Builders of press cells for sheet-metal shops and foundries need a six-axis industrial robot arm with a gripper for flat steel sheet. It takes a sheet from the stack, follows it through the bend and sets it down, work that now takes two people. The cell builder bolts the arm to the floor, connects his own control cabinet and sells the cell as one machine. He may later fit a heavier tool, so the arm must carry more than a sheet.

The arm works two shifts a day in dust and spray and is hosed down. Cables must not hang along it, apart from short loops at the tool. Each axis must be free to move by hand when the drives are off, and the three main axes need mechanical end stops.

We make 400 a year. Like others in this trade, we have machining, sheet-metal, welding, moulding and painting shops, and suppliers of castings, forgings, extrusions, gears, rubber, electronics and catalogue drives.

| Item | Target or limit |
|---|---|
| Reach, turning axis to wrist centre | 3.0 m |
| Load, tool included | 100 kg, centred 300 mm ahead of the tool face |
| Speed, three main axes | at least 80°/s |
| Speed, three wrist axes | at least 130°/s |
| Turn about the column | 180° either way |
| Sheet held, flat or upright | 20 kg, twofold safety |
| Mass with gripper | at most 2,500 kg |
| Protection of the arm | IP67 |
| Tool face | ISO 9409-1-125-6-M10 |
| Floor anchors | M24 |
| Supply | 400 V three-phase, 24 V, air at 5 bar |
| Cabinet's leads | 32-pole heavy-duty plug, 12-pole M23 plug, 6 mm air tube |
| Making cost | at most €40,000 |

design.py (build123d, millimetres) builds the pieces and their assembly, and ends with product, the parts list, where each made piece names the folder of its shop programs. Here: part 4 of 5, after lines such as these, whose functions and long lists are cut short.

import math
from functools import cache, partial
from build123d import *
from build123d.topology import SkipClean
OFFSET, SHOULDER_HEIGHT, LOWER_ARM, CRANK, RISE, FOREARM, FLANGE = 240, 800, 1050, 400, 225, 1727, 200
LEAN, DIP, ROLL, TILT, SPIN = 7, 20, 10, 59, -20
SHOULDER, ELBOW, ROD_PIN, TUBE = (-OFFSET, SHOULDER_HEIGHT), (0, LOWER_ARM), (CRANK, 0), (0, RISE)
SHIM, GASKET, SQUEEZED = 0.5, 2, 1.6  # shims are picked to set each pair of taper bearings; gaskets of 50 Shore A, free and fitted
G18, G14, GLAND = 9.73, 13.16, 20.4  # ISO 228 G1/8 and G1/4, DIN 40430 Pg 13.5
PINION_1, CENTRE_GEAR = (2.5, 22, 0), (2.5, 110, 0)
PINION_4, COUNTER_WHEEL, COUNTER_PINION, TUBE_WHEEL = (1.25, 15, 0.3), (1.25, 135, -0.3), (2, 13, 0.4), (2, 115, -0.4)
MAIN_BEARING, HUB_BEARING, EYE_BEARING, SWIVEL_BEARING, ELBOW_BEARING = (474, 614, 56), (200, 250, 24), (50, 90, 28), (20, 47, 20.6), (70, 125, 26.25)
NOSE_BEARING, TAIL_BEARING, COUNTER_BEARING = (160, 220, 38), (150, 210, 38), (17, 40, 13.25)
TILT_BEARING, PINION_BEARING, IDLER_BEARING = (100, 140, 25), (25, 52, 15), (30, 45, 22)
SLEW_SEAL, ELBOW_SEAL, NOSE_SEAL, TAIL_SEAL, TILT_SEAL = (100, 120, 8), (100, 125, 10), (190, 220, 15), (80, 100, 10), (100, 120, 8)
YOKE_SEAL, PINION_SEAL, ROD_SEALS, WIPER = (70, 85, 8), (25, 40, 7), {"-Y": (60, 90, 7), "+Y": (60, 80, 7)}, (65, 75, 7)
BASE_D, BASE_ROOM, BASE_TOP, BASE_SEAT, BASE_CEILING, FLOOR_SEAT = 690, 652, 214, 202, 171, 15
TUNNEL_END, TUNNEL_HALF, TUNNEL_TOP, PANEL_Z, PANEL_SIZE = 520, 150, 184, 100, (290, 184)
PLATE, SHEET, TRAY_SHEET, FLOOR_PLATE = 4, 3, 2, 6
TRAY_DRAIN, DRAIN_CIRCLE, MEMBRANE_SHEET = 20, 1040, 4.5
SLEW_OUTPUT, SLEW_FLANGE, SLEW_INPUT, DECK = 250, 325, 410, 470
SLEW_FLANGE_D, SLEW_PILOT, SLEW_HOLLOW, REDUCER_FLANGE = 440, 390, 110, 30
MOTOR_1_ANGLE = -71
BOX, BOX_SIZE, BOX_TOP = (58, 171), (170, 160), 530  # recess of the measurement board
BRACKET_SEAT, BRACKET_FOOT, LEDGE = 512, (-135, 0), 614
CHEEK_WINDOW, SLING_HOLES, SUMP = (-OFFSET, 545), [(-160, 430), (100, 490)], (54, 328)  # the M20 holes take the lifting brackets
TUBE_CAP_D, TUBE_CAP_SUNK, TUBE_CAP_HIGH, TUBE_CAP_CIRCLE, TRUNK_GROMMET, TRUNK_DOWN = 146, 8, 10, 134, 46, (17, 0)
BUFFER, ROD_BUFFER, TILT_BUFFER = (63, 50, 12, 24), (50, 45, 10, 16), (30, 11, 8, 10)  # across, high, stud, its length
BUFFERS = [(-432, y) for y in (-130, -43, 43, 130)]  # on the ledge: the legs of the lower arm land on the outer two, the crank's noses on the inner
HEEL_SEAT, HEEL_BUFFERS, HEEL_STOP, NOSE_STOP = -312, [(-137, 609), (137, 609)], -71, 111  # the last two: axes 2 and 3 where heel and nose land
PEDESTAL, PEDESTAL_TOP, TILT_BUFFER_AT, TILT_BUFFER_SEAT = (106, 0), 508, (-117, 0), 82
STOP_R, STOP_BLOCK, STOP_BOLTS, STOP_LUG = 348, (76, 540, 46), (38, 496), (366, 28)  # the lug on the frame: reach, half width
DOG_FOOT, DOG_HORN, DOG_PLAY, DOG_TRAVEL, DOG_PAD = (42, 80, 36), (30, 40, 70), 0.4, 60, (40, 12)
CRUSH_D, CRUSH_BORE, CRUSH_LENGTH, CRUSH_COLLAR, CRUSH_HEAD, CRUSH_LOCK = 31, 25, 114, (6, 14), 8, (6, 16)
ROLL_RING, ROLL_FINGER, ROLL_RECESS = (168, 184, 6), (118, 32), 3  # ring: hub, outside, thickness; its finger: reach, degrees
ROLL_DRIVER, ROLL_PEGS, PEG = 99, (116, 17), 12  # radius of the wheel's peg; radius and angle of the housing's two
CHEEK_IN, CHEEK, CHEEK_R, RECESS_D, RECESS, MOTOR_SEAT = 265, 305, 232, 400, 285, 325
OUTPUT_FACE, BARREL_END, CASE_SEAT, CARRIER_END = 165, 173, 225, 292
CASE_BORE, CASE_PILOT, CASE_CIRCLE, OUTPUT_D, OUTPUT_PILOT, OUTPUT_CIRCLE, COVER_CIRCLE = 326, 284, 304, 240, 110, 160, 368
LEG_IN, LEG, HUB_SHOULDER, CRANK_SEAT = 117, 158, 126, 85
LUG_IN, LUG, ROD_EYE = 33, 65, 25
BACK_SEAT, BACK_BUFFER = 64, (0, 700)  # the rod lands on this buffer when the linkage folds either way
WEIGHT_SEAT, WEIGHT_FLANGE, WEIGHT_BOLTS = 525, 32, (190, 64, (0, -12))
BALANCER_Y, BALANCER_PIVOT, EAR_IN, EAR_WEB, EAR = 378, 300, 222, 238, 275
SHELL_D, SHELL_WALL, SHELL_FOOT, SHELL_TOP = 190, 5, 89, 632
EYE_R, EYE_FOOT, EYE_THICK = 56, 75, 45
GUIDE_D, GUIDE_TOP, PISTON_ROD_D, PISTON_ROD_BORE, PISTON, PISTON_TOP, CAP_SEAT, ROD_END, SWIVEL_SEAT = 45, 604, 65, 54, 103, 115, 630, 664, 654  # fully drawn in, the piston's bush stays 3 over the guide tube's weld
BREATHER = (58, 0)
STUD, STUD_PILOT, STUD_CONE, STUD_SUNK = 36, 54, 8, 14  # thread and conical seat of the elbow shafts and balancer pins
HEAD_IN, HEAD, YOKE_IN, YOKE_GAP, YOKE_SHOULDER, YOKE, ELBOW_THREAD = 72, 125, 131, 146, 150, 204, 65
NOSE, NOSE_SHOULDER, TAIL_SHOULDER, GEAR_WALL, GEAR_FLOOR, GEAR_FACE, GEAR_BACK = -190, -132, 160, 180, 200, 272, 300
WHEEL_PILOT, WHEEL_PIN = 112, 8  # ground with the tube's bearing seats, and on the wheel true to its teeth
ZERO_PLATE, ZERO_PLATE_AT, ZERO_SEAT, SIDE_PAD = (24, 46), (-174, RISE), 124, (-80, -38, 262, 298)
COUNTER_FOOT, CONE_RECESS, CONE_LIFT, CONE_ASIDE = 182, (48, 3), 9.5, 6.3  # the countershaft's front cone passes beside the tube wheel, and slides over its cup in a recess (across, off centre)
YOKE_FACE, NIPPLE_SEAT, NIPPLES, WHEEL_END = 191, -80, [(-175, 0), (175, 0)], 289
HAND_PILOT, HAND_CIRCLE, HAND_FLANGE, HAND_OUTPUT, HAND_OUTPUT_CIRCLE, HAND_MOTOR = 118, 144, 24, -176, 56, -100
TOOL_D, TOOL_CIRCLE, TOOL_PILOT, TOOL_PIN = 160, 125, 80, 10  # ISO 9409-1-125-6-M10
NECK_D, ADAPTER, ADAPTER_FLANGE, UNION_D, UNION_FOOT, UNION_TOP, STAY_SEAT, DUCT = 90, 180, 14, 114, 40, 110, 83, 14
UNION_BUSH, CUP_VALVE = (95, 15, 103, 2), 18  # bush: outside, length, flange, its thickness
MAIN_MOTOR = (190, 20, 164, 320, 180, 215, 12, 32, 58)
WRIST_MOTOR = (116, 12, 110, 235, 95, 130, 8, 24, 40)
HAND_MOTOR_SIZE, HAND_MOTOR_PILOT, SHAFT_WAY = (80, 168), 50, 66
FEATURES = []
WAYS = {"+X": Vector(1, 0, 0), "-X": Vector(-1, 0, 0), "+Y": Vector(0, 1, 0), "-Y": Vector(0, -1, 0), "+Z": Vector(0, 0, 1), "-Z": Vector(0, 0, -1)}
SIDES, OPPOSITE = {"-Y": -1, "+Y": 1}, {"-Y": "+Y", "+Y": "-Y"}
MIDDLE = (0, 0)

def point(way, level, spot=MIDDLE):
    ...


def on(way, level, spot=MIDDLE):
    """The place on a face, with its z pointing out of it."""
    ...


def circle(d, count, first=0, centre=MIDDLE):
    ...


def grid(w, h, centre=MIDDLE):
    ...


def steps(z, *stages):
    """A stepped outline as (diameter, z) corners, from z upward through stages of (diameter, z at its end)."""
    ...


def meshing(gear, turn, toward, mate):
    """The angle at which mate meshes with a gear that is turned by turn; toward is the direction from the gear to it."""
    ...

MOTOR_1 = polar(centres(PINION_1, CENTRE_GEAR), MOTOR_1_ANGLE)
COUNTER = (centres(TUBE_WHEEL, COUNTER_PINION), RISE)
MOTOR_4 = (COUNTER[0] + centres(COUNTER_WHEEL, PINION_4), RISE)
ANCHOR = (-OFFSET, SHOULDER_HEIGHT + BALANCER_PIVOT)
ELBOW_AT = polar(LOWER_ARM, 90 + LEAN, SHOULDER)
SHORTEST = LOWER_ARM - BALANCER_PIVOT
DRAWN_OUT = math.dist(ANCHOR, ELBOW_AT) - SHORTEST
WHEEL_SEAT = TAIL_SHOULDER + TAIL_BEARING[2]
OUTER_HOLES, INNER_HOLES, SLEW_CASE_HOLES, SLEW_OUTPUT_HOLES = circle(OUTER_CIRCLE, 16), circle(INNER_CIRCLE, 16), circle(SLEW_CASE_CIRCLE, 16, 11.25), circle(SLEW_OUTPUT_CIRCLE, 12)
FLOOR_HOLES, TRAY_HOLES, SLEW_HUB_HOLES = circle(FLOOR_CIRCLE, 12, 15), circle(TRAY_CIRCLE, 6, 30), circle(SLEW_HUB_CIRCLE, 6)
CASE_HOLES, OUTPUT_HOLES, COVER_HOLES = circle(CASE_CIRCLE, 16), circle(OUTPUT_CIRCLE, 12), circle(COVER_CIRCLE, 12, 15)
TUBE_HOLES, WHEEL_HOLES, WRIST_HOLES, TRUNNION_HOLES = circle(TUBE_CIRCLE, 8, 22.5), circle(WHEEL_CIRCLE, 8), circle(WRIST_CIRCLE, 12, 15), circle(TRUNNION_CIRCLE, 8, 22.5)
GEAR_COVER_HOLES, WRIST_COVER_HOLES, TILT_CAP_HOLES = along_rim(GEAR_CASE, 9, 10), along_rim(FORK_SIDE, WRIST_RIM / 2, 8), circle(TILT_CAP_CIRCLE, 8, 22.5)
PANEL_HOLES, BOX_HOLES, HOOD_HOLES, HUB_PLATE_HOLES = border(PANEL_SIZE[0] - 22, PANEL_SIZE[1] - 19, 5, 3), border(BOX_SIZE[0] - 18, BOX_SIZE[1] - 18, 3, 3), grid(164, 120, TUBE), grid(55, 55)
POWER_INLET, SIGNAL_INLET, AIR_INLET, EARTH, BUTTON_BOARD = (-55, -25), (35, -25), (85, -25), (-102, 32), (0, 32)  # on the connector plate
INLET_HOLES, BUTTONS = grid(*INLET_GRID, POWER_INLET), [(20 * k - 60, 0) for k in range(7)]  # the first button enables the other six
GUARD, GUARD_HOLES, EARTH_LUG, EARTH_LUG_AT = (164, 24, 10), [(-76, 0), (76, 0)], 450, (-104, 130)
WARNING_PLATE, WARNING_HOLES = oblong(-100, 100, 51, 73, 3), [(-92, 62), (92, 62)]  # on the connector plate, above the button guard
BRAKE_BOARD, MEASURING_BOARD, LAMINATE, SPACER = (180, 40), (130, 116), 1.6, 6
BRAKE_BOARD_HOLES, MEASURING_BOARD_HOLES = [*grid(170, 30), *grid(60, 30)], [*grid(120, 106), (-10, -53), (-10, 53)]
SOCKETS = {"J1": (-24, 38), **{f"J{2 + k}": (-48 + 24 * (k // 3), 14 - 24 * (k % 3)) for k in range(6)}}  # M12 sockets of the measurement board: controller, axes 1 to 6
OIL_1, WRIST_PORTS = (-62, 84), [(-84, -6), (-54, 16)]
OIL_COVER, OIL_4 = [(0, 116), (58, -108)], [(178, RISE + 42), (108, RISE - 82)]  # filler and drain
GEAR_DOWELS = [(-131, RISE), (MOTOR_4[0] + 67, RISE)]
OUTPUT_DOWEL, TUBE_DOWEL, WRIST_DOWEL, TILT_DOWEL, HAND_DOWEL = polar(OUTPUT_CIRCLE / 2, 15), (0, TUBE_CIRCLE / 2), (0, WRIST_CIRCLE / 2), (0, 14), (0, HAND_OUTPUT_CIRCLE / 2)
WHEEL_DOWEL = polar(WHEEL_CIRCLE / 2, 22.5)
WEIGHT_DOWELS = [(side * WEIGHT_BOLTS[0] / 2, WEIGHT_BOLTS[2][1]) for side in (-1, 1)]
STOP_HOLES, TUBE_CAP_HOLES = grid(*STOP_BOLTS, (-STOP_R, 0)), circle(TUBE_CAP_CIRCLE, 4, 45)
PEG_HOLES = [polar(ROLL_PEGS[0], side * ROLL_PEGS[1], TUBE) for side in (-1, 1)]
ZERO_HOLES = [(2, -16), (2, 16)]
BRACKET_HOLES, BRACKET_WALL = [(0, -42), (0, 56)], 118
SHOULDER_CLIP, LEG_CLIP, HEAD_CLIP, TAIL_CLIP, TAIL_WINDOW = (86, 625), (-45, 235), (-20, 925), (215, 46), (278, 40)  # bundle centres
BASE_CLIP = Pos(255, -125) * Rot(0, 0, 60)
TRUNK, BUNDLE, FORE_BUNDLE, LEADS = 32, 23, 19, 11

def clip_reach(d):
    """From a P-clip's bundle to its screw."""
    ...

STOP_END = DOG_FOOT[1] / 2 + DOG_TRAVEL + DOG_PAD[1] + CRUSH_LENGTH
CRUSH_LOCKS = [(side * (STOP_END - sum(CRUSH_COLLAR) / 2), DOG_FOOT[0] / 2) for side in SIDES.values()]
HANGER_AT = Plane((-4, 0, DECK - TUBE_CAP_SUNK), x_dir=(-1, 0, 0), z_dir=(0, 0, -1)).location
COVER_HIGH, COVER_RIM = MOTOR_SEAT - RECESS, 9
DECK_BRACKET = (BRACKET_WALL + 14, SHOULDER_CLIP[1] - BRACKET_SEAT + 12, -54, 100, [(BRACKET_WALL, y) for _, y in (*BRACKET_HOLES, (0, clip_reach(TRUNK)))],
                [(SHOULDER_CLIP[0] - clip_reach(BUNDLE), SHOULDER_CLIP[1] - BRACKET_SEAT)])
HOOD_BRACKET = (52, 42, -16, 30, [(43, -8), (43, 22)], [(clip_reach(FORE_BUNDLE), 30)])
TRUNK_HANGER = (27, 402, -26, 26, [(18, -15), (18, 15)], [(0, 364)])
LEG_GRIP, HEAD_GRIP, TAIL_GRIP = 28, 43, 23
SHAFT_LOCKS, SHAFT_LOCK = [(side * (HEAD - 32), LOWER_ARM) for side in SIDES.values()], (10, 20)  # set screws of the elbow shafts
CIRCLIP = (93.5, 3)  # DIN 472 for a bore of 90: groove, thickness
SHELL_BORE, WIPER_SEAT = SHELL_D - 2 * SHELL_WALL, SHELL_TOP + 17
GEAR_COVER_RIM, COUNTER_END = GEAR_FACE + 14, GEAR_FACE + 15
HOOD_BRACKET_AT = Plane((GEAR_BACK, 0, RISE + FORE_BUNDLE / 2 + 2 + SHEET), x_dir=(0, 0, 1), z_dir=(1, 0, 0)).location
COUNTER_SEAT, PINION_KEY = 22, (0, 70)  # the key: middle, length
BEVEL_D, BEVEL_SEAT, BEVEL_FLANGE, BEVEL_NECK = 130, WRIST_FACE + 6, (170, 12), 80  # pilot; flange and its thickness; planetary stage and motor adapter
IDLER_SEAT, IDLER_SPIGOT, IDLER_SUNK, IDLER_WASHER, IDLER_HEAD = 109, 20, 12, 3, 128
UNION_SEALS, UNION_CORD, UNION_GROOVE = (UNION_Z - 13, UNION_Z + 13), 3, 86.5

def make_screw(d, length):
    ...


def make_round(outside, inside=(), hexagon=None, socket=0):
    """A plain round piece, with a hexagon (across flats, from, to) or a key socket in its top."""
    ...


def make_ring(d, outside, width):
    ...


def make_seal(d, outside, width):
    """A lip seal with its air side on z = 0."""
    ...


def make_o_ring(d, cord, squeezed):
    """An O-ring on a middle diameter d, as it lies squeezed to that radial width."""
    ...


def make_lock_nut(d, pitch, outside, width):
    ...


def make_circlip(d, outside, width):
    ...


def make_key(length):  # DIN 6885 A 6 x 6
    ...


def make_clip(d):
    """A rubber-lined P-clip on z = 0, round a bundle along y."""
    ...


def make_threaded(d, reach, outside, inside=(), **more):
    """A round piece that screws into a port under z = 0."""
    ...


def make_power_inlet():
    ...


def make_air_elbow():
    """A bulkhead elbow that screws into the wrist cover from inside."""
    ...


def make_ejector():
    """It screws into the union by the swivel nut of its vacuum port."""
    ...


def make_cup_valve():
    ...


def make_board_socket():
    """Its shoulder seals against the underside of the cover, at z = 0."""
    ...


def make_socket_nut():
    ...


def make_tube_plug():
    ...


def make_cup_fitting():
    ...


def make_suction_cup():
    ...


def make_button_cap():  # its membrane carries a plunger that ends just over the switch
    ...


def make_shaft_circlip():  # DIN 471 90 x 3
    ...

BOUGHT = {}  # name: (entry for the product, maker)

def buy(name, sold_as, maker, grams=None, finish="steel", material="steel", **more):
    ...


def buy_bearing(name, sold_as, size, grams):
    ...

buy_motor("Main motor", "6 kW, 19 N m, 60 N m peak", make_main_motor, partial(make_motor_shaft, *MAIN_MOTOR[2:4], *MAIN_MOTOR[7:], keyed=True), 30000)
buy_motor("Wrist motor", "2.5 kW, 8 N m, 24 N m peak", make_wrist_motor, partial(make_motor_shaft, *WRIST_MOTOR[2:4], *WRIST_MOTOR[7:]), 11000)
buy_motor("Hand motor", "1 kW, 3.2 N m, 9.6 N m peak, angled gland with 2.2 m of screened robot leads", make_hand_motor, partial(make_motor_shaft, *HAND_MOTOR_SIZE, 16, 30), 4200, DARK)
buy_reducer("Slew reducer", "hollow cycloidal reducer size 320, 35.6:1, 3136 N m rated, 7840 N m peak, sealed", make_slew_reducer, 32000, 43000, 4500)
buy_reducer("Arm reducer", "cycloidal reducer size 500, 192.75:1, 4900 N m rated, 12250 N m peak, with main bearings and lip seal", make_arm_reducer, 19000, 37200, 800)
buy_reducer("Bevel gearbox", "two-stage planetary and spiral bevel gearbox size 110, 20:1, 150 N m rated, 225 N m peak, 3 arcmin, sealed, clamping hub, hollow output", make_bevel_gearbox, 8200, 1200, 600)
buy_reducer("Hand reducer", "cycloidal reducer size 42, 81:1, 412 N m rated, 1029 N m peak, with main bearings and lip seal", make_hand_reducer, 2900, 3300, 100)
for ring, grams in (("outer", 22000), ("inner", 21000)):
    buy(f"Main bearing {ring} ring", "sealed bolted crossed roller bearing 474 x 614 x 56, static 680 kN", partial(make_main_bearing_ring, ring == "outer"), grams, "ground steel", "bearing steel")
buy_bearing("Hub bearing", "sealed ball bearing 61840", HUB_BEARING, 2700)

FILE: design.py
buy_bearing("Eye bearing", "sealed spherical roller bearing BS2-2210-2RS", EYE_BEARING, 700)
buy_bearing("Swivel bearing", "double row angular contact ball bearing 3204", SWIVEL_BEARING, 160)
buy_bearing("Elbow bearing", "taper roller bearing 30214", ELBOW_BEARING, 1260)
buy_bearing("Nose bearing", "taper roller bearing 32932", NOSE_BEARING, 4200)
buy_bearing("Tail bearing", "taper roller bearing 32930", TAIL_BEARING, 3900)
buy_bearing("Counter bearing", "taper roller bearing 30203", COUNTER_BEARING, 75)
buy_bearing("Tilt bearing", "taper roller bearing 32920", TILT_BEARING, 1150)
buy_bearing("Pinion bearing", "cylindrical roller bearing NUP205 C3, 32 kN, static 27 kN", PINION_BEARING, 140)
buy("Idler bearing", "needle roller bearing NKS30, 30 x 45 x 22, 36 kN, static 40 kN", partial(make_ring, IDLER_BEARING[0] + 0.04, *IDLER_BEARING[1:]), 104, "ground steel", "bearing steel")
buy("Idler washer", "hardened thrust washer LS 3047, 30 x 47 x 3", partial(make_ring, 30.1, 47, IDLER_WASHER), 24, "ground steel", "bearing steel")
for name, size, grams in (("Slew seal", SLEW_SEAL, 60), ("Elbow seal", ELBOW_SEAL, 110), ("Nose seal", NOSE_SEAL, 300), ("Tail seal", TAIL_SEAL, 60), ("Tilt seal", TILT_SEAL, 60),
                          ("Yoke seal", YOKE_SEAL, 30), ("Pinion seal", PINION_SEAL, 10), ("Near rod seal", ROD_SEALS["-Y"], 50), ("Far rod seal", ROD_SEALS["+Y"], 35)):
    buy(name, "rotary shaft seal {} x {} x {}, type A, FKM".format(*size), partial(make_seal, *size), grams, "black rubber", "rubber FKM")
buy("Cover O-ring", "O-ring 325 x 2.65, FKM", partial(make_o_ring, CASE_BORE + 2.1, 2.65, 2.65), 10, "black rubber", "rubber FKM")
for name, pilot in (("Main motor", MAIN_MOTOR[4]), ("Wrist motor", WRIST_MOTOR[4]), ("Hand motor", HAND_MOTOR_PILOT)):
    buy(f"{name} O-ring", f"O-ring {pilot - 1} x 1.5, FKM", partial(make_o_ring, pilot + 1.2, 1.5, 1.5), 1, "black rubber", "rubber FKM")
for name, d, outside, grams in (("Counter shim", 28, COUNTER_BEARING[1], 2.5), ("Tilt shim", TILT_BEARING[0], 120, 14)):
    buy(name, f"shim ring DIN 988 {d} x {outside} x {SHIM}", partial(make_ring, d + 0.2, outside - 0.2, SHIM), grams)
buy("Union O-ring", "O-ring 84 x 3, NBR", partial(make_o_ring, NECK_D - 2.25, 3.2, UNION_CORD), 3, "black rubber", "rubber NBR")
buy("Duct O-ring", "O-ring 18 x 2.5, NBR", partial(make_o_ring, 20.5, 2.5, 2.5), 0.4, "black rubber", "rubber NBR")
buy("Cap O-ring", "O-ring 115 x 2.5, FKM", partial(make_o_ring, SLEW_SEAL[1] - 2, 2.5, 2.5), 3, "black rubber", "rubber FKM")
buy("Rod wiper", "metal-cased wiper seal 65 x 75 x 7, NBR", partial(make_seal, *WIPER), 20, "black rubber", "rubber NBR")

buy("Trunk grommet", "split multi-cable sealing grommet for a hole of 46, IP67", partial(make_round, steps(-16, (TRUNK_GROMMET + 2.4, 0), (52, 3)), steps(-16, (TRUNK, 3))), 20, "black rubber", "rubber NBR")
buy("Forearm grommet", "split multi-cable sealing grommet for a hole of 84, IP67", partial(make_ring, FORE_BUNDLE + 1, TAIL_SEAL[0] + 6, GEAR_BACK - WHEEL_END - 1.5), 60, "black rubber", "rubber NBR")
buy("Union bush", "flanged polymer plain bearing 90 x 95 x 17", partial(make_round, steps(-UNION_BUSH[1], (UNION_BUSH[0] + 0.08, 0), UNION_BUSH[2:]), steps(-UNION_BUSH[1], (NECK_D + 0.04, UNION_BUSH[3]))), 20, "grey plastic", "acetal")
buy("Eye nut", "shaft lock nut KMK 10, M50 x 1.5, with set screw", partial(make_lock_nut, 50, 1.5, 68, 13), 140, "blackened steel")
buy("Elbow nut", "shaft lock nut KMK 13, M65 x 2, with set screw", partial(make_lock_nut, ELBOW_THREAD, 2, 85, 14), 200, "blackened steel")
buy("Eye circlip", "internal circlip DIN 472 90 x 3", partial(make_circlip, 83, *CIRCLIP), 32, "blackened steel", "spring steel", flexible=True)
buy("Union circlip", "shaft circlip DIN 471 90 x 3, groove 86.5 x 3.15", make_shaft_circlip, 44, "blackened steel", "spring steel")
buy("Pinion key", f"parallel key DIN 6885 A 6 x 6 x {PINION_KEY[1]}", partial(make_key, PINION_KEY[1]), 19)
for name, (d, length) in (("Elbow set screw", SHAFT_LOCK), ("Sleeve set screw", CRUSH_LOCK)):
    buy(name, f"ISO4026 M{d}x{length}", partial(make_round, steps(-length, (d, 0)), socket=d / 2), finish="blackened steel")
buy("Cover dowel", "ISO2338 6x20", partial(make_round, steps(0, (6, 20))))
buy("Tool dowel", "ISO2338 10x24", partial(make_round, steps(0, (TOOL_PIN, 24))))
buy("Union dowel", "ISO2338 8x40", partial(make_round, steps(0, (8, 40))))
for name, d in (("Trunk clip", TRUNK), ("Arm clip", BUNDLE), ("Forearm clip", FORE_BUNDLE), ("Lead clip", LEADS)):
    buy(name, f"long-leg cushioned cable clip {d} mm, rubber-lined steel, M6", partial(make_clip, d), round(0.75 * d), "zinc steel")
buy("Clip nut", "ISO7040 M6", partial(make_round, steps(0, (9, 7)), steps(0, (6, 7)), (10, 0, 5.2)))
buy("Earth nut", "ISO4032 M6", partial(make_round, steps(0, (9, 5.2)), steps(0, (6, 5.2)), (10, 0, 5.2)))
buy("Earth lock washer", "serrated lock washer DIN 6798 A 6.4", partial(make_ring, 6.4, 11, 0.7), 0.4, "zinc steel", "spring steel")
buy("Board nut", "ISO10511 M3", partial(make_round, steps(0, (5, 4)), steps(0, (3, 4)), (5.5, 0, 2.4)))
buy("Board spacer", "nylon spacer sleeve 3.2 x 6 x 6", partial(make_ring, 3.2, 6, SPACER), 0.2, "white plastic", "PA6")
buy("Oil plug", "screw plug DIN 908 G1/4 with sealing ring", partial(make_threaded, G14, 8, steps(0, (18, 3)), socket=6), 14, "zinc steel")
for name, (d, high, stud_d, reach), grams in (("Buffer", BUFFER, 280), ("Rod buffer", ROD_BUFFER, 150), ("Tilt buffer", TILT_BUFFER, 20)):
    buy(name, f"solid polyurethane stop buffer {d} x {high}, 92 Shore A, steel plate with stud M{stud_d}", partial(make_threaded, stud_d, reach, steps(0, (d, high))), grams, "black rubber", "polyurethane rubber")
buy("Stop pad", "polyurethane spring {} x {}, 92 Shore A".format(*DOG_PAD), partial(make_round, steps(0, DOG_PAD)), 12, "black rubber", "polyurethane rubber")
buy("Grease nipple", "grease nipple DIN 71412 A M6", partial(make_threaded, 6, 5.5, steps(0, (4.5, 6), (6.5, 10)), steps(-5.5, (2, 10)), hexagon=(7, 0, 3)), 3, "zinc steel")
buy("Breather", "sintered breather and drain plug G1/8", partial(make_threaded, G18, 6, steps(0, (11, 6)), steps(-6, (4, 6)), hexagon=(13, 0, 4)), 7, "bronze", "brass")
buy("Board socket", "M12 socket, 8 poles, screened, IP67, solder pins, rear-mounted M16 x 1.5 with O-ring", make_board_socket, 18, "nickel", "brass")
buy("Socket nut", "thin panel nut M16 x 1.5", make_socket_nut, 4, "nickel", "brass")
buy("Power inlet", "heavy-duty panel connector, 32 pins and earth, 16 A 500 V, IP67", make_power_inlet, 260, "grey paint", "aluminium")
buy("Signal inlet", "M23 panel connector, 12 pins, IP67, Pg 13.5", partial(make_threaded, GLAND, 16, steps(0, (30, 4), (23, 24)), steps(-16, (0, 12), (19, 24))), 60, "nickel", "brass")
buy("Air inlet", "push-in bulkhead union G1/4, 6 mm tube, 10 bar", partial(make_threaded, G14, 16, steps(0, (12, 20)), steps(-16, (4, 20)), hexagon=(17, 0, 5)), 25, "nickel", "brass")
buy("Air elbow", "push-in bulkhead elbow G1/4, 6 mm tube, 10 bar", make_air_elbow, 30, "nickel", "brass")
buy("Signal elbow", "angled bulkhead feed-through G1/4, M8 to M12, 5 poles, IP67", make_air_elbow, 30, "nickel", "brass")
buy("Ejector", "two-stage compact vacuum ejector G1/4, 5 bar, 190 l/min, 85% vacuum, with non-return valve, vacuum switch, and 24 V suction and blow-off valves", make_ejector, 260, "black plastic", "acetal")
buy("Cup valve", "vacuum flow check valve G1/4, shuts off an uncovered cup", make_cup_valve, 14, "aluminium", "aluminium")
buy("Button cap", "silicone membrane cap with plunger, for a hole of 12", make_button_cap, 1, "black rubber", "silicone", flexible=True)
buy("Tube plug", "sealing end plug for square tube 40 x 40 x 5", make_tube_plug, 12, "black plastic", "LDPE")
CUP = "vacuum suction cup 80 mm, flat, ribbed for oily sheet, nitrile, G1/4 male, 170 N"
buy("Cup fitting", CUP, make_cup_fitting, 25, "nickel", "brass")
buy("Suction cup", CUP, make_suction_cup, 28, "black rubber", "nitrile rubber", flexible=True)


@cache
def built(name):
    """A piece's shape, and its threads."""
    FEATURES.clear()
    shape = BOUGHT[name][1]() if name in BOUGHT else globals()["make_" + name.lower().replace(" ", "_")]()
    threads = [{"male": True, "d": f["d"], "pitch": f["pitch"], "from": [0, 0, f["start"]], "to": [0, 0, f["end"]]} for f in FEATURES if f["kind"] == "threaded"]
    for f in FEATURES:
        for spot in f["spots"] if f["kind"] == "tapped" else ():
            mouth = point(f["way"], f["level"], spot)
            threads.append({"male": False, "d": f["d"], "pitch": f["pitch"], "from": list(mouth), "to": list(mouth - WAYS[f["way"]] * f["depth"])})
    return shape, threads


# ---------------------------------------------------------------- the links as they stand
FLOOR, FLIP = Location(), Rot(0, 180, 0)
ARM = Pos(-OFFSET, 0, SHOULDER_HEIGHT) * Rot(0, -LEAN, 0)
LEVER = Pos(-OFFSET, 0, SHOULDER_HEIGHT) * Rot(0, -DIP, 0)
LINK = LEVER * Pos(CRANK, 0, 0) * Rot(0, DIP - LEAN, 0)
UPPER = ARM * Pos(0, 0, LOWER_ARM) * Rot(0, LEAN - DIP, 0)
FORE = UPPER * Pos(0, 0, RISE) * Rot(-ROLL, 0, 0)
BARREL = FORE * on("+X", 0)
EXTENSION = BARREL * Rot(0, 0, -90)
WRIST = FORE * Pos(-FOREARM, 0, 0)
HAND = WRIST * Rot(0, TILT, 0)
SPINDLE = HAND * Plane((0, 0, 0), x_dir=(0, 0, 1), z_dir=(-1, 0, 0)).location
UNION = SPINDLE * Pos(0, 0, FLANGE)
TOOL = UNION * Rot(0, 0, SPIN)
PANEL = on("+X", TUNNEL_END + SQUEEZED, (0, PANEL_Z))
BOX_LID, UNDER_COVER = on("+Z", BOX_TOP + SQUEEZED, BOX), Pos(0, 0, -SQUEEZED)
BALANCERS = {way: Pos(ANCHOR[0], side * BALANCER_Y, ANCHOR[1]) * Rot(0, math.degrees(math.atan2(ELBOW_AT[0] - ANCHOR[0], ELBOW_AT[1] - ANCHOR[1])), 0) for way, side in SIDES.items()}


def outward(link, way, distance=0, spot=MIDDLE):
    """A place on the near or far side of a link: z points outward and y up."""
    return link * on(way, SIDES[way] * distance, spot) * Rot(0, 0, 90 + 90 * SIDES[way])


MOTORS = {1: Plane((*MOTOR_1, DECK), x_dir=(0, 1, 0), z_dir=(0, 0, -1)).location, 2: outward(FLOOR, "+Y", MOTOR_SEAT, SHOULDER) * FLIP, 3: outward(FLOOR, "-Y", MOTOR_SEAT, SHOULDER) * FLIP,
          4: UPPER * on("+X", GEAR_WALL, MOTOR_4), 5: WRIST * on("+X", BEVEL_SEAT + BEVEL_NECK) * FLIP, 6: SPINDLE * Pos(0, 0, -HAND_MOTOR)}

# ---------------------------------------------------------------- order of assembly; each step also places its copies
# Screws are of class 12.9; they and the balancer pins go in with thread locker, which also seals through holes.
# Flange sealant closes the joints of gear cover and floor plate and the bolted faces of the reducers; the film is left out
AT, BODIES, JOINS = {}, {"base": []}, []


def where(place, *spot):
    return [round(v, 3) for v in (place * Pos(*spot)).position] if spot else [round(v, 3) for v in place.position]


def heading(place, way="+Z"):
    return [round(v, 6) for v in (place * Pos(WAYS[way])).position - place.position]


def last(name):
    return f"{name}-{len(AT[name])}"


def fit(name, body, *places, way="+Z", travel=150, join=None, **more):
    """One step: a copy of the piece at each place, brought in from the place's own way; join is (piece, kind)."""
    copies = []
    for place in places:
        AT.setdefault(name, []).append(place)
        copies.append(last(name))
        if join:
            JOINS.append([last(name), last(join[0]), join[1]])
    BODIES.setdefault(body, []).extend(copies)
    return {"put": copies, **(more or {"from": heading(places[0], way), "travel": travel})}


def together(first, *others):
    return {**first, "put": [copy for step in (first, *others) for copy in step["put"]]}


def bench(name, work, place, way="+Z", travel=400, **more):
    """Two steps: a group is built aside, and brought in."""
    return [{"group": name, "steps": work}, {"put": ["@" + name], **(more or {"from": heading(place, way), "travel": travel})}]


def screws(d, length, body, place, level=0, spots=(MIDDLE,), way="+Z"):
    name = f"Screw M{d}x{length}"
    buy(name, f"ISO4762 M{d}x{length}", partial(make_screw, d, length), finish="blackened steel")
    return fit(name, body, *[place * on(way, level, spot) for spot in spots], travel=length + 5)


def screws_alongside(d, length, body, place, level, spots, way):
    """Two steps for screws that stand beside a link: those of each side are brought alongside it, and then driven straight in."""
    work = []
    for side_way, side in SIDES.items():
        step = screws(d, length, body, place, level, [spot for spot in spots if side * point(way, level, spot).Y > 0], way)
        work.append({"put": step["put"], "path": [[(length + 5) * v for v in heading(place, way)], [60 * v for v in heading(place, side_way)]]})
    return work


def dowels(d, length, body, piece, place, level, spots, way="+Z", sunk=0):
    """Pins pressed into a face of the piece, by half their length unless sunk says more."""
    name = f"Dowel {d}x{length}"
    buy(name, f"ISO2338 {d}x{length}", partial(make_round, steps(0, (d, length))))
    return fit(name, body, *[place * on(way, level, spot) * Pos(0, 0, -(sunk or length / 2)) for spot in spots], travel=length + 5, join=(piece, "press"))


def bearing(name, place, outer, inner, seat=None, journal=None, **how):
    return together(fit(f"{name} outer ring", outer, place, join=seat and (seat, "press"), **how), fit(f"{name} inner ring", inner, place, join=journal and (journal, "press")))


def motor(name, axis, body, shaft=None, travel=70):
    return together(fit(name, body, MOTORS[axis], way="-Z", travel=travel), fit(f"{name} shaft", f"rotor {axis}", shaft or MOTORS[axis]))


def motor_ring(name, axis, body):
    return fit(f"{name} O-ring", body, MOTORS[axis] * Pos(0, 0, 0.6), way="-Z", travel=20)


def motor_screws(size, axis, body, length):
    return screws(size[6], length, body, MOTORS[axis], -size[1], circle(size[5], 4, 45), "-Z")


CLIPS = {}  # the harness's holds


def clip(hold, name, d, body, link, at, normal, toward):
    place = link * Plane(at, x_dir=WAYS[toward], z_dir=WAYS[normal]).location
    step = fit(name, body, place, travel=12)
    CLIPS[hold] = {"by": last(name), "at": where(place, 0, 0, d / 2 + 2), "along": heading(place, "+Y")}
    return step, place * Pos(clip_reach(d), 0, 2)


def screwed_clip(hold, name, d, body, *place, length=8):
    step, seat = clip(hold, name, d, body, *place)
    return [step, screws(6, length, body, seat)]


def bolted_clip(hold, body, link, spot, level, toward, grip):
    step, seat = clip(hold, "Arm clip", BUNDLE, body, link, point("+Y", level, spot), "-Y", toward)
    return [screws(6, grip + 12, body, seat, -grip - 2, way="-Z"), step, fit("Clip nut", body, seat, travel=12)]


def bracket(name, size, body, place):
    return [fit(name, body, place, travel=20), screws(6, 12, body, place, SHEET, size[4][:2])]


def wall_clip(hold, name, d, body, place, hole, toward, side="-X"):
    step, seat = clip(hold, name, d, body, place, Vector(-SHEET * (side == "-X"), *hole) - WAYS[toward] * clip_reach(d), side, toward)
    return [step, screws(6, 16, body, seat), fit("Clip nut", body, seat * on("-Z", -2 - SHEET), travel=14)]


def board_under(board, body, cover, thickness, holes):
    """The steps that bring a board come between its spacers and its nuts."""
    return [screws(3, 16, body, cover, thickness, holes), fit("Board spacer", body, *[cover * Pos(*spot, -SPACER) for spot in holes], way="-Z"),
            *board, fit("Board nut", body, *[cover * on("-Z", -SPACER - LAMINATE, spot) for spot in holes])]


def eye_bearing(place, seat, outer, inner):
    half = EYE_BEARING[2] / 2
    return [bearing("Eye bearing", place * Pos(0, 0, -half), outer, inner, seat), fit("Eye circlip", outer, place * Pos(0, 0, half + 0.05))]


STOP, BELOW_COVER = Pos(-STOP_R, 0, BASE_TOP + TRAY_SHEET), Pos(0, 0, -SPACER - LAMINATE)
BASE_EARTH = on("+X", EARTH_LUG, EARTH_LUG_AT)


def cushion(way):
    place = STOP * on(OPPOSITE[way], SIDES[way] * STOP_END, (0, DOG_FOOT[0] / 2))
    below = {"from": [0, 0, -1]}
    return [{**fit("Crush sleeve", "base", place), **below}, {**fit("Stop pad", "base", place * Pos(0, 0, CRUSH_LENGTH), join=("Crush sleeve", "glue")), **below}]


def base_and_frame():
    pinion = MOTORS[1] * Rot(0, 0, 90 - meshing(CENTRE_GEAR, 0, MOTOR_1_ANGLE, PINION_1))
    under, deck = SLEW_OUTPUT - MEMBRANE_SHEET, Pos(BRACKET_FOOT[0] - BRACKET_WALL, 0, BRACKET_SEAT)
    return [
        fit("Base", "base", FLOOR),
        fit("Earth lock washer", "base", BASE_EARTH), screws(6, 12, "base", BASE_EARTH, 1.7),
        fit("Guard tray", "base", Pos(0, 0, BASE_TOP + TRAY_SHEET)), screws(8, 16, "base", FLOOR, BASE_TOP + TRAY_SHEET, TRAY_HOLES),
        fit("Stop dog", "stop dog", STOP * Pos(0, 0, DOG_PLAY / 2)),
        *bench("stop block", [
            fit("Stop block", "base", STOP), *[step for way in SIDES for step in cushion(way)],
            fit("Sleeve set screw", "base", *[STOP * on("-X", -DOG_FOOT[0] / 2 - CRUSH_LOCK[1], spot) for spot in CRUSH_LOCKS], travel=30)], FLOOR),
        screws(16, 55, "base", STOP, STOP_BLOCK[2] - 17, grid(*STOP_BOLTS)),
        *bench("frame", [
            fit("Frame", "frame", FLOOR),
            fit("Slew seal", "frame", on("-Z", DECK - TUBE_CAP_SUNK - 2), way="-Z", join=("Frame", "press")),
            *bench("slew reducer", [
                together(fit("Slew reducer case", "frame", FLOOR), fit("Slew reducer output", "base", FLOOR), fit("Slew reducer input", "centre gear", FLOOR)),
                fit("Centre gear", "centre gear", Pos(0, 0, SLEW_INPUT)), screws(8, 30, "centre gear", FLOOR, SLEW_INPUT + 16, SLEW_HUB_HOLES)], FLOOR, "-Z"),
            screws(12, 50, "frame", FLOOR, SLEW_FLANGE - REDUCER_FLANGE, SLEW_CASE_HOLES, "-Z"),
            bearing("Main bearing", Pos(0, 0, BASE_SEAT + PLATE), "base", "frame", way="-Z"), screws(12, 60, "frame", FLOOR, BASE_SEAT + PLATE + 16, INNER_HOLES, "-Z"),
            fit("Membrane", "base", on("-Z", under)), screws(16, 30, "base", FLOOR, under, SLEW_OUTPUT_HOLES, "-Z"),
            fit("Cable tube", "base", Pos(0, 0, under), way="-Z", travel=300), screws(8, 25, "base", FLOOR, under - 8, SLEW_HUB_HOLES, "-Z")], FLOOR),
        screws(12, 60, "base", FLOOR, BASE_CEILING, OUTER_HOLES, "-Z"),
        # The trunk is clipped and tied to the hanger on the bench, and goes down the cable tube with it. From below it is then coiled, and clipped to the floor plate.
        # To renew it, the floor clip is undone through the tunnel and the cap is drawn up, with the crank raised.
        *bench("tube cap", [
            fit("Tube cap", "frame", FLOOR), fit("Cap O-ring", "frame", Pos(0, 0, DECK - TUBE_CAP_SUNK / 2), way="-Z"),
            *bracket("Trunk hanger", TRUNK_HANGER, "frame", HANGER_AT), *wall_clip("hanger", "Trunk clip", TRUNK, "frame", HANGER_AT, *TRUNK_HANGER[5], "-Z")], FLOOR, travel=450),
        screws(5, 20, "frame", FLOOR, DECK + TUBE_CAP_HIGH, TUBE_CAP_HOLES), fit("Trunk grommet", "frame", on("+Z", DECK + TUBE_CAP_HIGH, TRUNK_DOWN), join=("Tube cap", "press")),
        *bench("floor plate", [fit("Floor plate", "base", Pos(0, 0, FLOOR_SEAT - FLOOR_PLATE)), *screwed_clip("floor", "Trunk clip", TRUNK, "base", BASE_CLIP, (0, 0, FLOOR_SEAT), "+Z", "+Y")], FLOOR, "-Z"),
        screws(8, 16, "base", FLOOR, FLOOR_SEAT - FLOOR_PLATE, FLOOR_HOLES, "-Z"),  # the last work from below; the base then leaves its stand
        motor_ring("Main motor", 1, "frame"),
        *bench("motor 1", [motor("Main motor", 1, "frame", pinion), fit("Slew pinion", "rotor 1", pinion, join=("Main motor shaft", "press"))], FLOOR, path=[[0, 0, 70], [400, 0, 0]]),
        motor_screws(MAIN_MOTOR, 1, "frame", 35),
        fit("Oil plug", "frame", on("+Z", DECK, OIL_1)), fit("Oil plug", "frame", on("-Y", 2 - CHEEK, SUMP)),
        fit("Buffer", "frame", *[on("+Z", LEDGE, spot) for spot in BUFFERS]), fit("Buffer", "frame", *[on("+X", HEEL_SEAT, spot) for spot in HEEL_BUFFERS]),
        fit("Rod buffer", "frame", on("+Z", PEDESTAL_TOP, PEDESTAL)),
        *bracket("Deck bracket", DECK_BRACKET, "frame", deck), *wall_clip("shoulder", "Arm clip", BUNDLE, "frame", deck, *DECK_BRACKET[5], "-Y", "+X"),
        *screwed_clip("deck", "Trunk clip", TRUNK, "frame", FLOOR, (*BRACKET_FOOT, BRACKET_SEAT + SHEET), "+Z", "+Y", length=16),
        fit("Board gasket", "frame", BOX_LID * UNDER_COVER),
        *bench("measuring unit", [
            fit("Board cover", "frame", BOX_LID),
            *board_under(bench("measurement board", [fit("Measurement board", "frame", BOX_LID * BELOW_COVER),
                                                     fit("Board socket", "frame", *[BOX_LID * Pos(*spot) for spot in SOCKETS.values()], join=("Measurement board", "solder"))], BOX_LID, "-Z"),
                         "frame", BOX_LID, SHEET, MEASURING_BOARD_HOLES),
            fit("Socket nut", "frame", *[BOX_LID * Pos(*spot, SHEET) for spot in SOCKETS.values()])], FLOOR),
        screws(5, 12, "frame", BOX_LID, SHEET, BOX_HOLES)]


def connector_plate():
    outside, buttons = PANEL * Pos(0, 0, PLATE), Pos(*BUTTON_BOARD)
    return [
        fit("Panel gasket", "base", PANEL * UNDER_COVER),
        *bench("connector plate", [
            fit("Connector plate", "base", PANEL),
            fit("Button cap", "base", *[outside * buttons * Pos(*spot) for spot in BUTTONS]),
            *board_under([fit("Brake release board", "base", PANEL * buttons * BELOW_COVER, way="-Z")], "base", PANEL * buttons, PLATE, BRAKE_BOARD_HOLES),
            fit("Button guard", "base", outside * buttons), screws(4, 14, "base", outside * buttons, GUARD[2], GUARD_HOLES),
            fit("Warning plate", "base", outside), screws(4, 8, "base", outside, SHEET, WARNING_HOLES),
            fit("Power inlet", "base", outside * Pos(*POWER_INLET)), screws(4, 10, "base", outside, 5, INLET_HOLES),
            fit("Signal inlet", "base", outside * Pos(*SIGNAL_INLET)), fit("Air inlet", "base", outside * Pos(*AIR_INLET)),
            screws(6, 20, "base", outside, 0, [EARTH]), fit("Earth lock washer", "base", PANEL * on("-Z", 0, EARTH)), fit("Earth nut", "base", PANEL * on("-Z", -1.7, EARTH))], PANEL),
        screws(6, 16, "base", outside, 0, PANEL_HOLES)]


def shoulder():
    spacer = outward(LEVER, "-Y")
    work = bench("lower arm", [
        fit("Lower arm", "lower arm", ARM),
        fit("Rod buffer", "lower arm", ARM * on("+X", BACK_SEAT, BACK_BUFFER)),
        fit("Crank", "crank", LEVER, way="+X", travel=450),
        *bench("crank hub", [fit("Crank hub", "crank", spacer), bearing("Hub bearing", spacer * Pos(0, 0, HUB_SHOULDER), "lower arm", "crank", journal="Crank hub", way="-Z"),
                             dowels(10, 24, "crank", "Crank hub", spacer, CRANK_SEAT, [OUTPUT_DOWEL], "-Z")], spacer)], FLOOR, travel=700)
    leg_screw, *leg_clip = bolted_clip("leg", "lower arm", ARM, LEG_CLIP, LEG_IN, "-X", LEG_GRIP)
    work += [{"put": leg_screw["put"], "path": [[0, 60, 0], [250 * v for v in heading(ARM, "-X")]]},  # slid in between the leg and the frame's ear
             *leg_clip, *bolted_clip("head", "lower arm", ARM, HEAD_CLIP, HEAD_IN, "-X", HEAD_GRIP)]
    for axis, way, body, link, bolt in ((2, "+Y", "lower arm", ARM, 150), (3, "-Y", "crank", LEVER, 230)):
        cheek, cover = outward(FLOOR, way, 0, SHOULDER), outward(FLOOR, way, RECESS, SHOULDER)
        work += [
            *bench(f"reducer {axis}", [together(fit("Arm reducer case", "frame", cheek), fit("Arm reducer output", body, outward(link, way))),
                                       dowels(10, 24, body, "Arm reducer output", outward(link, way), OUTPUT_FACE, [OUTPUT_DOWEL], "-Z")], cheek, travel=200),
            screws(12, 50, "frame", cheek, CASE_SEAT + REDUCER_FLANGE, CASE_HOLES), screws(16, bolt, body, outward(link, way), CARRIER_END, OUTPUT_HOLES),
            fit("Cover O-ring", "frame", cover * Pos(0, 0, -1.05)), fit("Gearbox cover", "frame", cover), screws(10, 20, "frame", cover, COVER_RIM, COVER_HOLES),
            fit("Oil plug", "frame", *[cover * Pos(*spot, COVER_HIGH) for spot in OIL_COVER]),
            motor_ring("Main motor", axis, "frame"),
            # The reducer's input gear comes loose with it: it is pressed on the keyed shaft on the bench, and goes in with the motor.
            *bench(f"motor {axis}", [motor("Main motor", axis, "frame"), fit("Arm reducer input", f"rotor {axis}", cheek * Rot(0, 0, 180), way="-Z", join=("Main motor shaft", "press"))], cheek),
            motor_screws(MAIN_MOTOR, axis, "frame", 35)]
    return work


ROLL_STOP = UPPER * on("+X", WHEEL_SEAT + 0.5, TUBE) * Rot(0, 0, 180)

def upper_arm():
    turn = meshing(TUBE_WHEEL, -ROLL, 0, COUNTER_PINION)
    counter, pinion = UPPER * on("+X", 0, COUNTER) * Rot(0, 0, turn), MOTORS[4] * Rot(0, 0, meshing(COUNTER_WHEEL, turn, 0, PINION_4))
    mark, counter_foot = UPPER * on("-Y", -ZERO_SEAT, ZERO_PLATE_AT), counter * Pos(0, 0, COUNTER_FOOT)
    work = bench("upper arm", [
        fit("Elbow housing", "upper arm", UPPER),
        *[fit("Yoke seal", "upper arm", outward(UPPER, way, YOKE_SHOULDER - 4 - YOKE_SEAL[2]), join=("Elbow housing", "press")) for way in SIDES],
        *[fit("Elbow bearing outer ring", "upper arm", outward(ARM, way, YOKE_SHOULDER, ELBOW), join=("Elbow housing", "press")) for way in SIDES],
        fit("Grease nipple", "upper arm", *[UPPER * on("-X", NIPPLE_SEAT, spot) for spot in NIPPLES]),
        fit("Zero plate", "upper arm", mark), screws(4, 8, "upper arm", mark, SHEET, ZERO_HOLES),
        dowels(PEG, 24, "upper arm", "Elbow housing", UPPER, GEAR_FLOOR - ROLL_RECESS, PEG_HOLES, "+X", 16.5),
        bearing("Nose bearing", UPPER * on("-X", NOSE_SHOULDER, TUBE), "upper arm", "forearm", "Elbow housing"),
        fit("Nose seal", "upper arm", UPPER * on("+X", NOSE + 1, TUBE), way="-Z", join=("Elbow housing", "press")),
        fit("Forearm tube", "forearm", BARREL, way="-Z", travel=450, join=("Nose bearing inner ring", "press")),
        bearing("Tail bearing", UPPER * on("+X", TAIL_SHOULDER, TUBE), "upper arm", "forearm", "Elbow housing", "Forearm tube"),
        fit("Counter bearing outer ring", "upper arm", counter_foot, join=("Elbow housing", "press")),  # the cup alone: its cone is pressed on the countershaft on the bench
        dowels(WHEEL_PIN, 20, "forearm", "Forearm tube", BARREL, WHEEL_SEAT - SHIM, [WHEEL_DOWEL], sunk=12), fit("Tube shim", "forearm", BARREL * Pos(0, 0, WHEEL_SEAT - SHIM)),
        *bench("tube wheel", [fit("Tube wheel", "forearm", BARREL), dowels(PEG, 24, "forearm", "Tube wheel", BARREL, 205, [(ROLL_DRIVER, 0)], "-Z", 17.7), fit("Roll stop", "roll stop", ROLL_STOP, way="-Z")], BARREL),
        screws(10, 40, "forearm", BARREL, 223, WHEEL_HOLES),
        *bench("countershaft", [
            fit("Countershaft", "countershaft", counter),
            fit("Counter wheel", "countershaft", counter, join=("Countershaft", "press")),
            fit("Counter bearing inner ring", "countershaft", counter_foot, way="-Z", join=("Countershaft", "press")),
            bearing("Counter bearing", counter * on("-Z", COUNTER_END), "upper arm", "countershaft", journal="Countershaft", way="-Z")], counter,
            path=[[move * v for v in heading(UPPER, way)] for way, move in (("+X", CONE_LIFT), ("+Y", CONE_ASIDE), ("+X", 400))]),
        motor_ring("Wrist motor", 4, "upper arm"),
        *bench("motor 4", [motor("Wrist motor", 4, "upper arm", pinion), fit("Roll pinion", "rotor 4", pinion, join=("Wrist motor shaft", "press"))], MOTORS[4], "-Z"),
        motor_screws(WRIST_MOTOR, 4, "upper arm", 25),
        fit("Cover dowel", "upper arm", *[UPPER * on("+X", GEAR_FACE - 12, spot) for spot in GEAR_DOWELS], join=("Elbow housing", "press")),
        *bench("gear cover", [fit("Gear cover", "upper arm", UPPER), fit("Counter shim", "upper arm", counter * Pos(0, 0, COUNTER_END), way="-Z"),
                              fit("Tail seal", "upper arm", UPPER * on("-X", GEAR_FACE + TAIL_SEAL[2] + 1, TUBE), way="-Z", join=("Gear cover", "press"))], UPPER, "+X"),
        screws(6, 25, "upper arm", UPPER, GEAR_COVER_RIM, GEAR_COVER_HOLES, "+X"), fit("Oil plug", "upper arm", *[UPPER * on("+X", GEAR_BACK, spot) for spot in OIL_4])], ARM)
    for way in SIDES:
        work += [
            *bench(f"elbow shaft {way}", [fit("Elbow shaft", "lower arm", outward(ARM, way, 0, ELBOW)),
                                          fit("Elbow bearing inner ring", "lower arm", outward(ARM, way, YOKE_SHOULDER, ELBOW), travel=300, join=("Elbow shaft", "press"))], outward(ARM, way)),
            fit("Sealing ring", "lower arm", outward(ARM, way, 0, ELBOW), travel=250),
            fit("Elbow seal", "upper arm", outward(ARM, way, YOKE_FACE - 1, ELBOW) * FLIP, way="-Z", travel=250, join=("Elbow housing", "press")),
            fit("Elbow nut", "lower arm", outward(ARM, way, YOKE + 1, ELBOW), travel=250)]
    return [*work, fit("Elbow set screw", "lower arm", *[ARM * on("+X", STUD / 2 + SHAFT_LOCK[1], spot) for spot in SHAFT_LOCKS], travel=70),
            *bolted_clip("tail", "upper arm", UPPER, TAIL_CLIP, LUG_IN + 3, "-Z", TAIL_GRIP),
            fit("Forearm grommet", "upper arm", UPPER * on("+X", WHEEL_END + 1.5, TUBE), join=("Gear cover", "press")),
            *bracket("Hood bracket", HOOD_BRACKET, "upper arm", UPPER * HOOD_BRACKET_AT), *wall_clip("hood", "Forearm clip", FORE_BUNDLE, "upper arm", UPPER * HOOD_BRACKET_AT, *HOOD_BRACKET[5], "+Y")]


def rod_and_weight():
    work = [fit("Parallel rod", "rod", LINK)]
    for eye, body in ((MIDDLE, "crank"), (ELBOW, "upper arm")):
        work += eye_bearing(outward(LINK, "-Y", 0, eye), "Parallel rod", "rod", body)
        for way, name in zip(SIDES, ("Near rod seal", "Far rod seal")):
            work += [fit(name, "rod", outward(LINK, way, ROD_EYE - 0.4, eye) * FLIP, way="-Z", join=("Parallel rod", "press")), fit("Rod spacer", body, outward(LINK, way, 0, eye))]
    work = bench("rod", work, LINK, path=[[90 * v for v in heading(LINK)], [400 * v for v in heading(LINK, "+X")]])
    for link, body in ((LEVER, "crank"), (UPPER, "upper arm")):
        work += [fit("Rod pin", body, outward(link, "+Y", 0, ROD_PIN), way="-Z", travel=170), fit("Eye nut", body, outward(link, "+Y", LUG, ROD_PIN))]
    return [*work, dowels(12, 40, "crank", "Crank", LEVER, WEIGHT_SEAT, WEIGHT_DOWELS, "+X"),
            fit("Counterweight", "crank", LEVER, way="+X"), *screws_alongside(16, 60, "crank", LEVER, WEIGHT_SEAT - WEIGHT_FLANGE, grid(*WEIGHT_BOLTS), "-X")]


SPRING_NEST = ("Core spring", "Inner spring", "Outer spring")


def balancer(way, which):
    shell, piston = f"{which} balancer", f"{which} piston"
    low, high = BALANCERS[way], BALANCERS[way] * Pos(0, 0, DRAWN_OUT)
    foot_eye, rod_eye = outward(low, way) * Rot(0, 0, 180), outward(high, way, 0, (0, SHORTEST))
    return [
        fit("Balancer pin", "frame", outward(FLOOR, way, 0, ANCHOR)),
        *bench(shell, [
            fit("Balancer foot", shell, low), fit("Guide tube", shell, low, join=("Balancer foot", "weld")),  # MAG fillet welds with legs of 4
            fit("Balancer shell", shell, low, travel=600, join=("Balancer foot", "weld")), fit("Breather", shell, low * on("-Z", EYE_FOOT, BREATHER)),
            fit("Balancer eye", shell, foot_eye, way="+Y"), {**screws(20, 35, shell, low, SHELL_FOOT - 3), "travel": 600}, *eye_bearing(foot_eye, "Balancer eye", shell, "frame"),
            fit("Piston bush", piston, high, travel=600), fit("Guide bush", shell, low, join=("Guide tube", "press")),
            *bench(piston, [
                fit("Piston", piston, high, join=("Piston bush", "press")), fit("Piston rod", piston, high, join=("Piston", "weld")), fit("Rod plug", piston, high, join=("Piston rod", "weld")),
                bearing("Swivel bearing", high * on("-Z", SWIVEL_SEAT), piston, piston, "Rod plug", travel=600),
                *[fit(name, piston, high * Pos(0, 0, PISTON_TOP), travel=600) for name in SPRING_NEST],
                fit("Balancer cap", shell, low, join=("Balancer shell", "weld")), fit("Guide ring", shell, low, join=("Balancer cap", "press")),  # welded under a press that holds the springs
                fit("Rod wiper", shell, low * Pos(0, 0, WIPER_SEAT), join=("Guide ring", "press")),
                fit("Swivel sleeve", piston, high), fit("Balancer eye", piston, rod_eye, way="+Y"), {**screws(20, 65, piston, high, SWIVEL_SEAT - SWIVEL_BEARING[2], way="-Z"), "travel": 650},
                *eye_bearing(rod_eye, "Balancer eye", piston, "lower arm")], low, travel=600)], foot_eye),
        fit("Eye nut", "frame", foot_eye * Pos(0, 0, EYE_BEARING[2] / 2)), fit("Eye nut", "lower arm", rod_eye * Pos(0, 0, EYE_BEARING[2] / 2))]
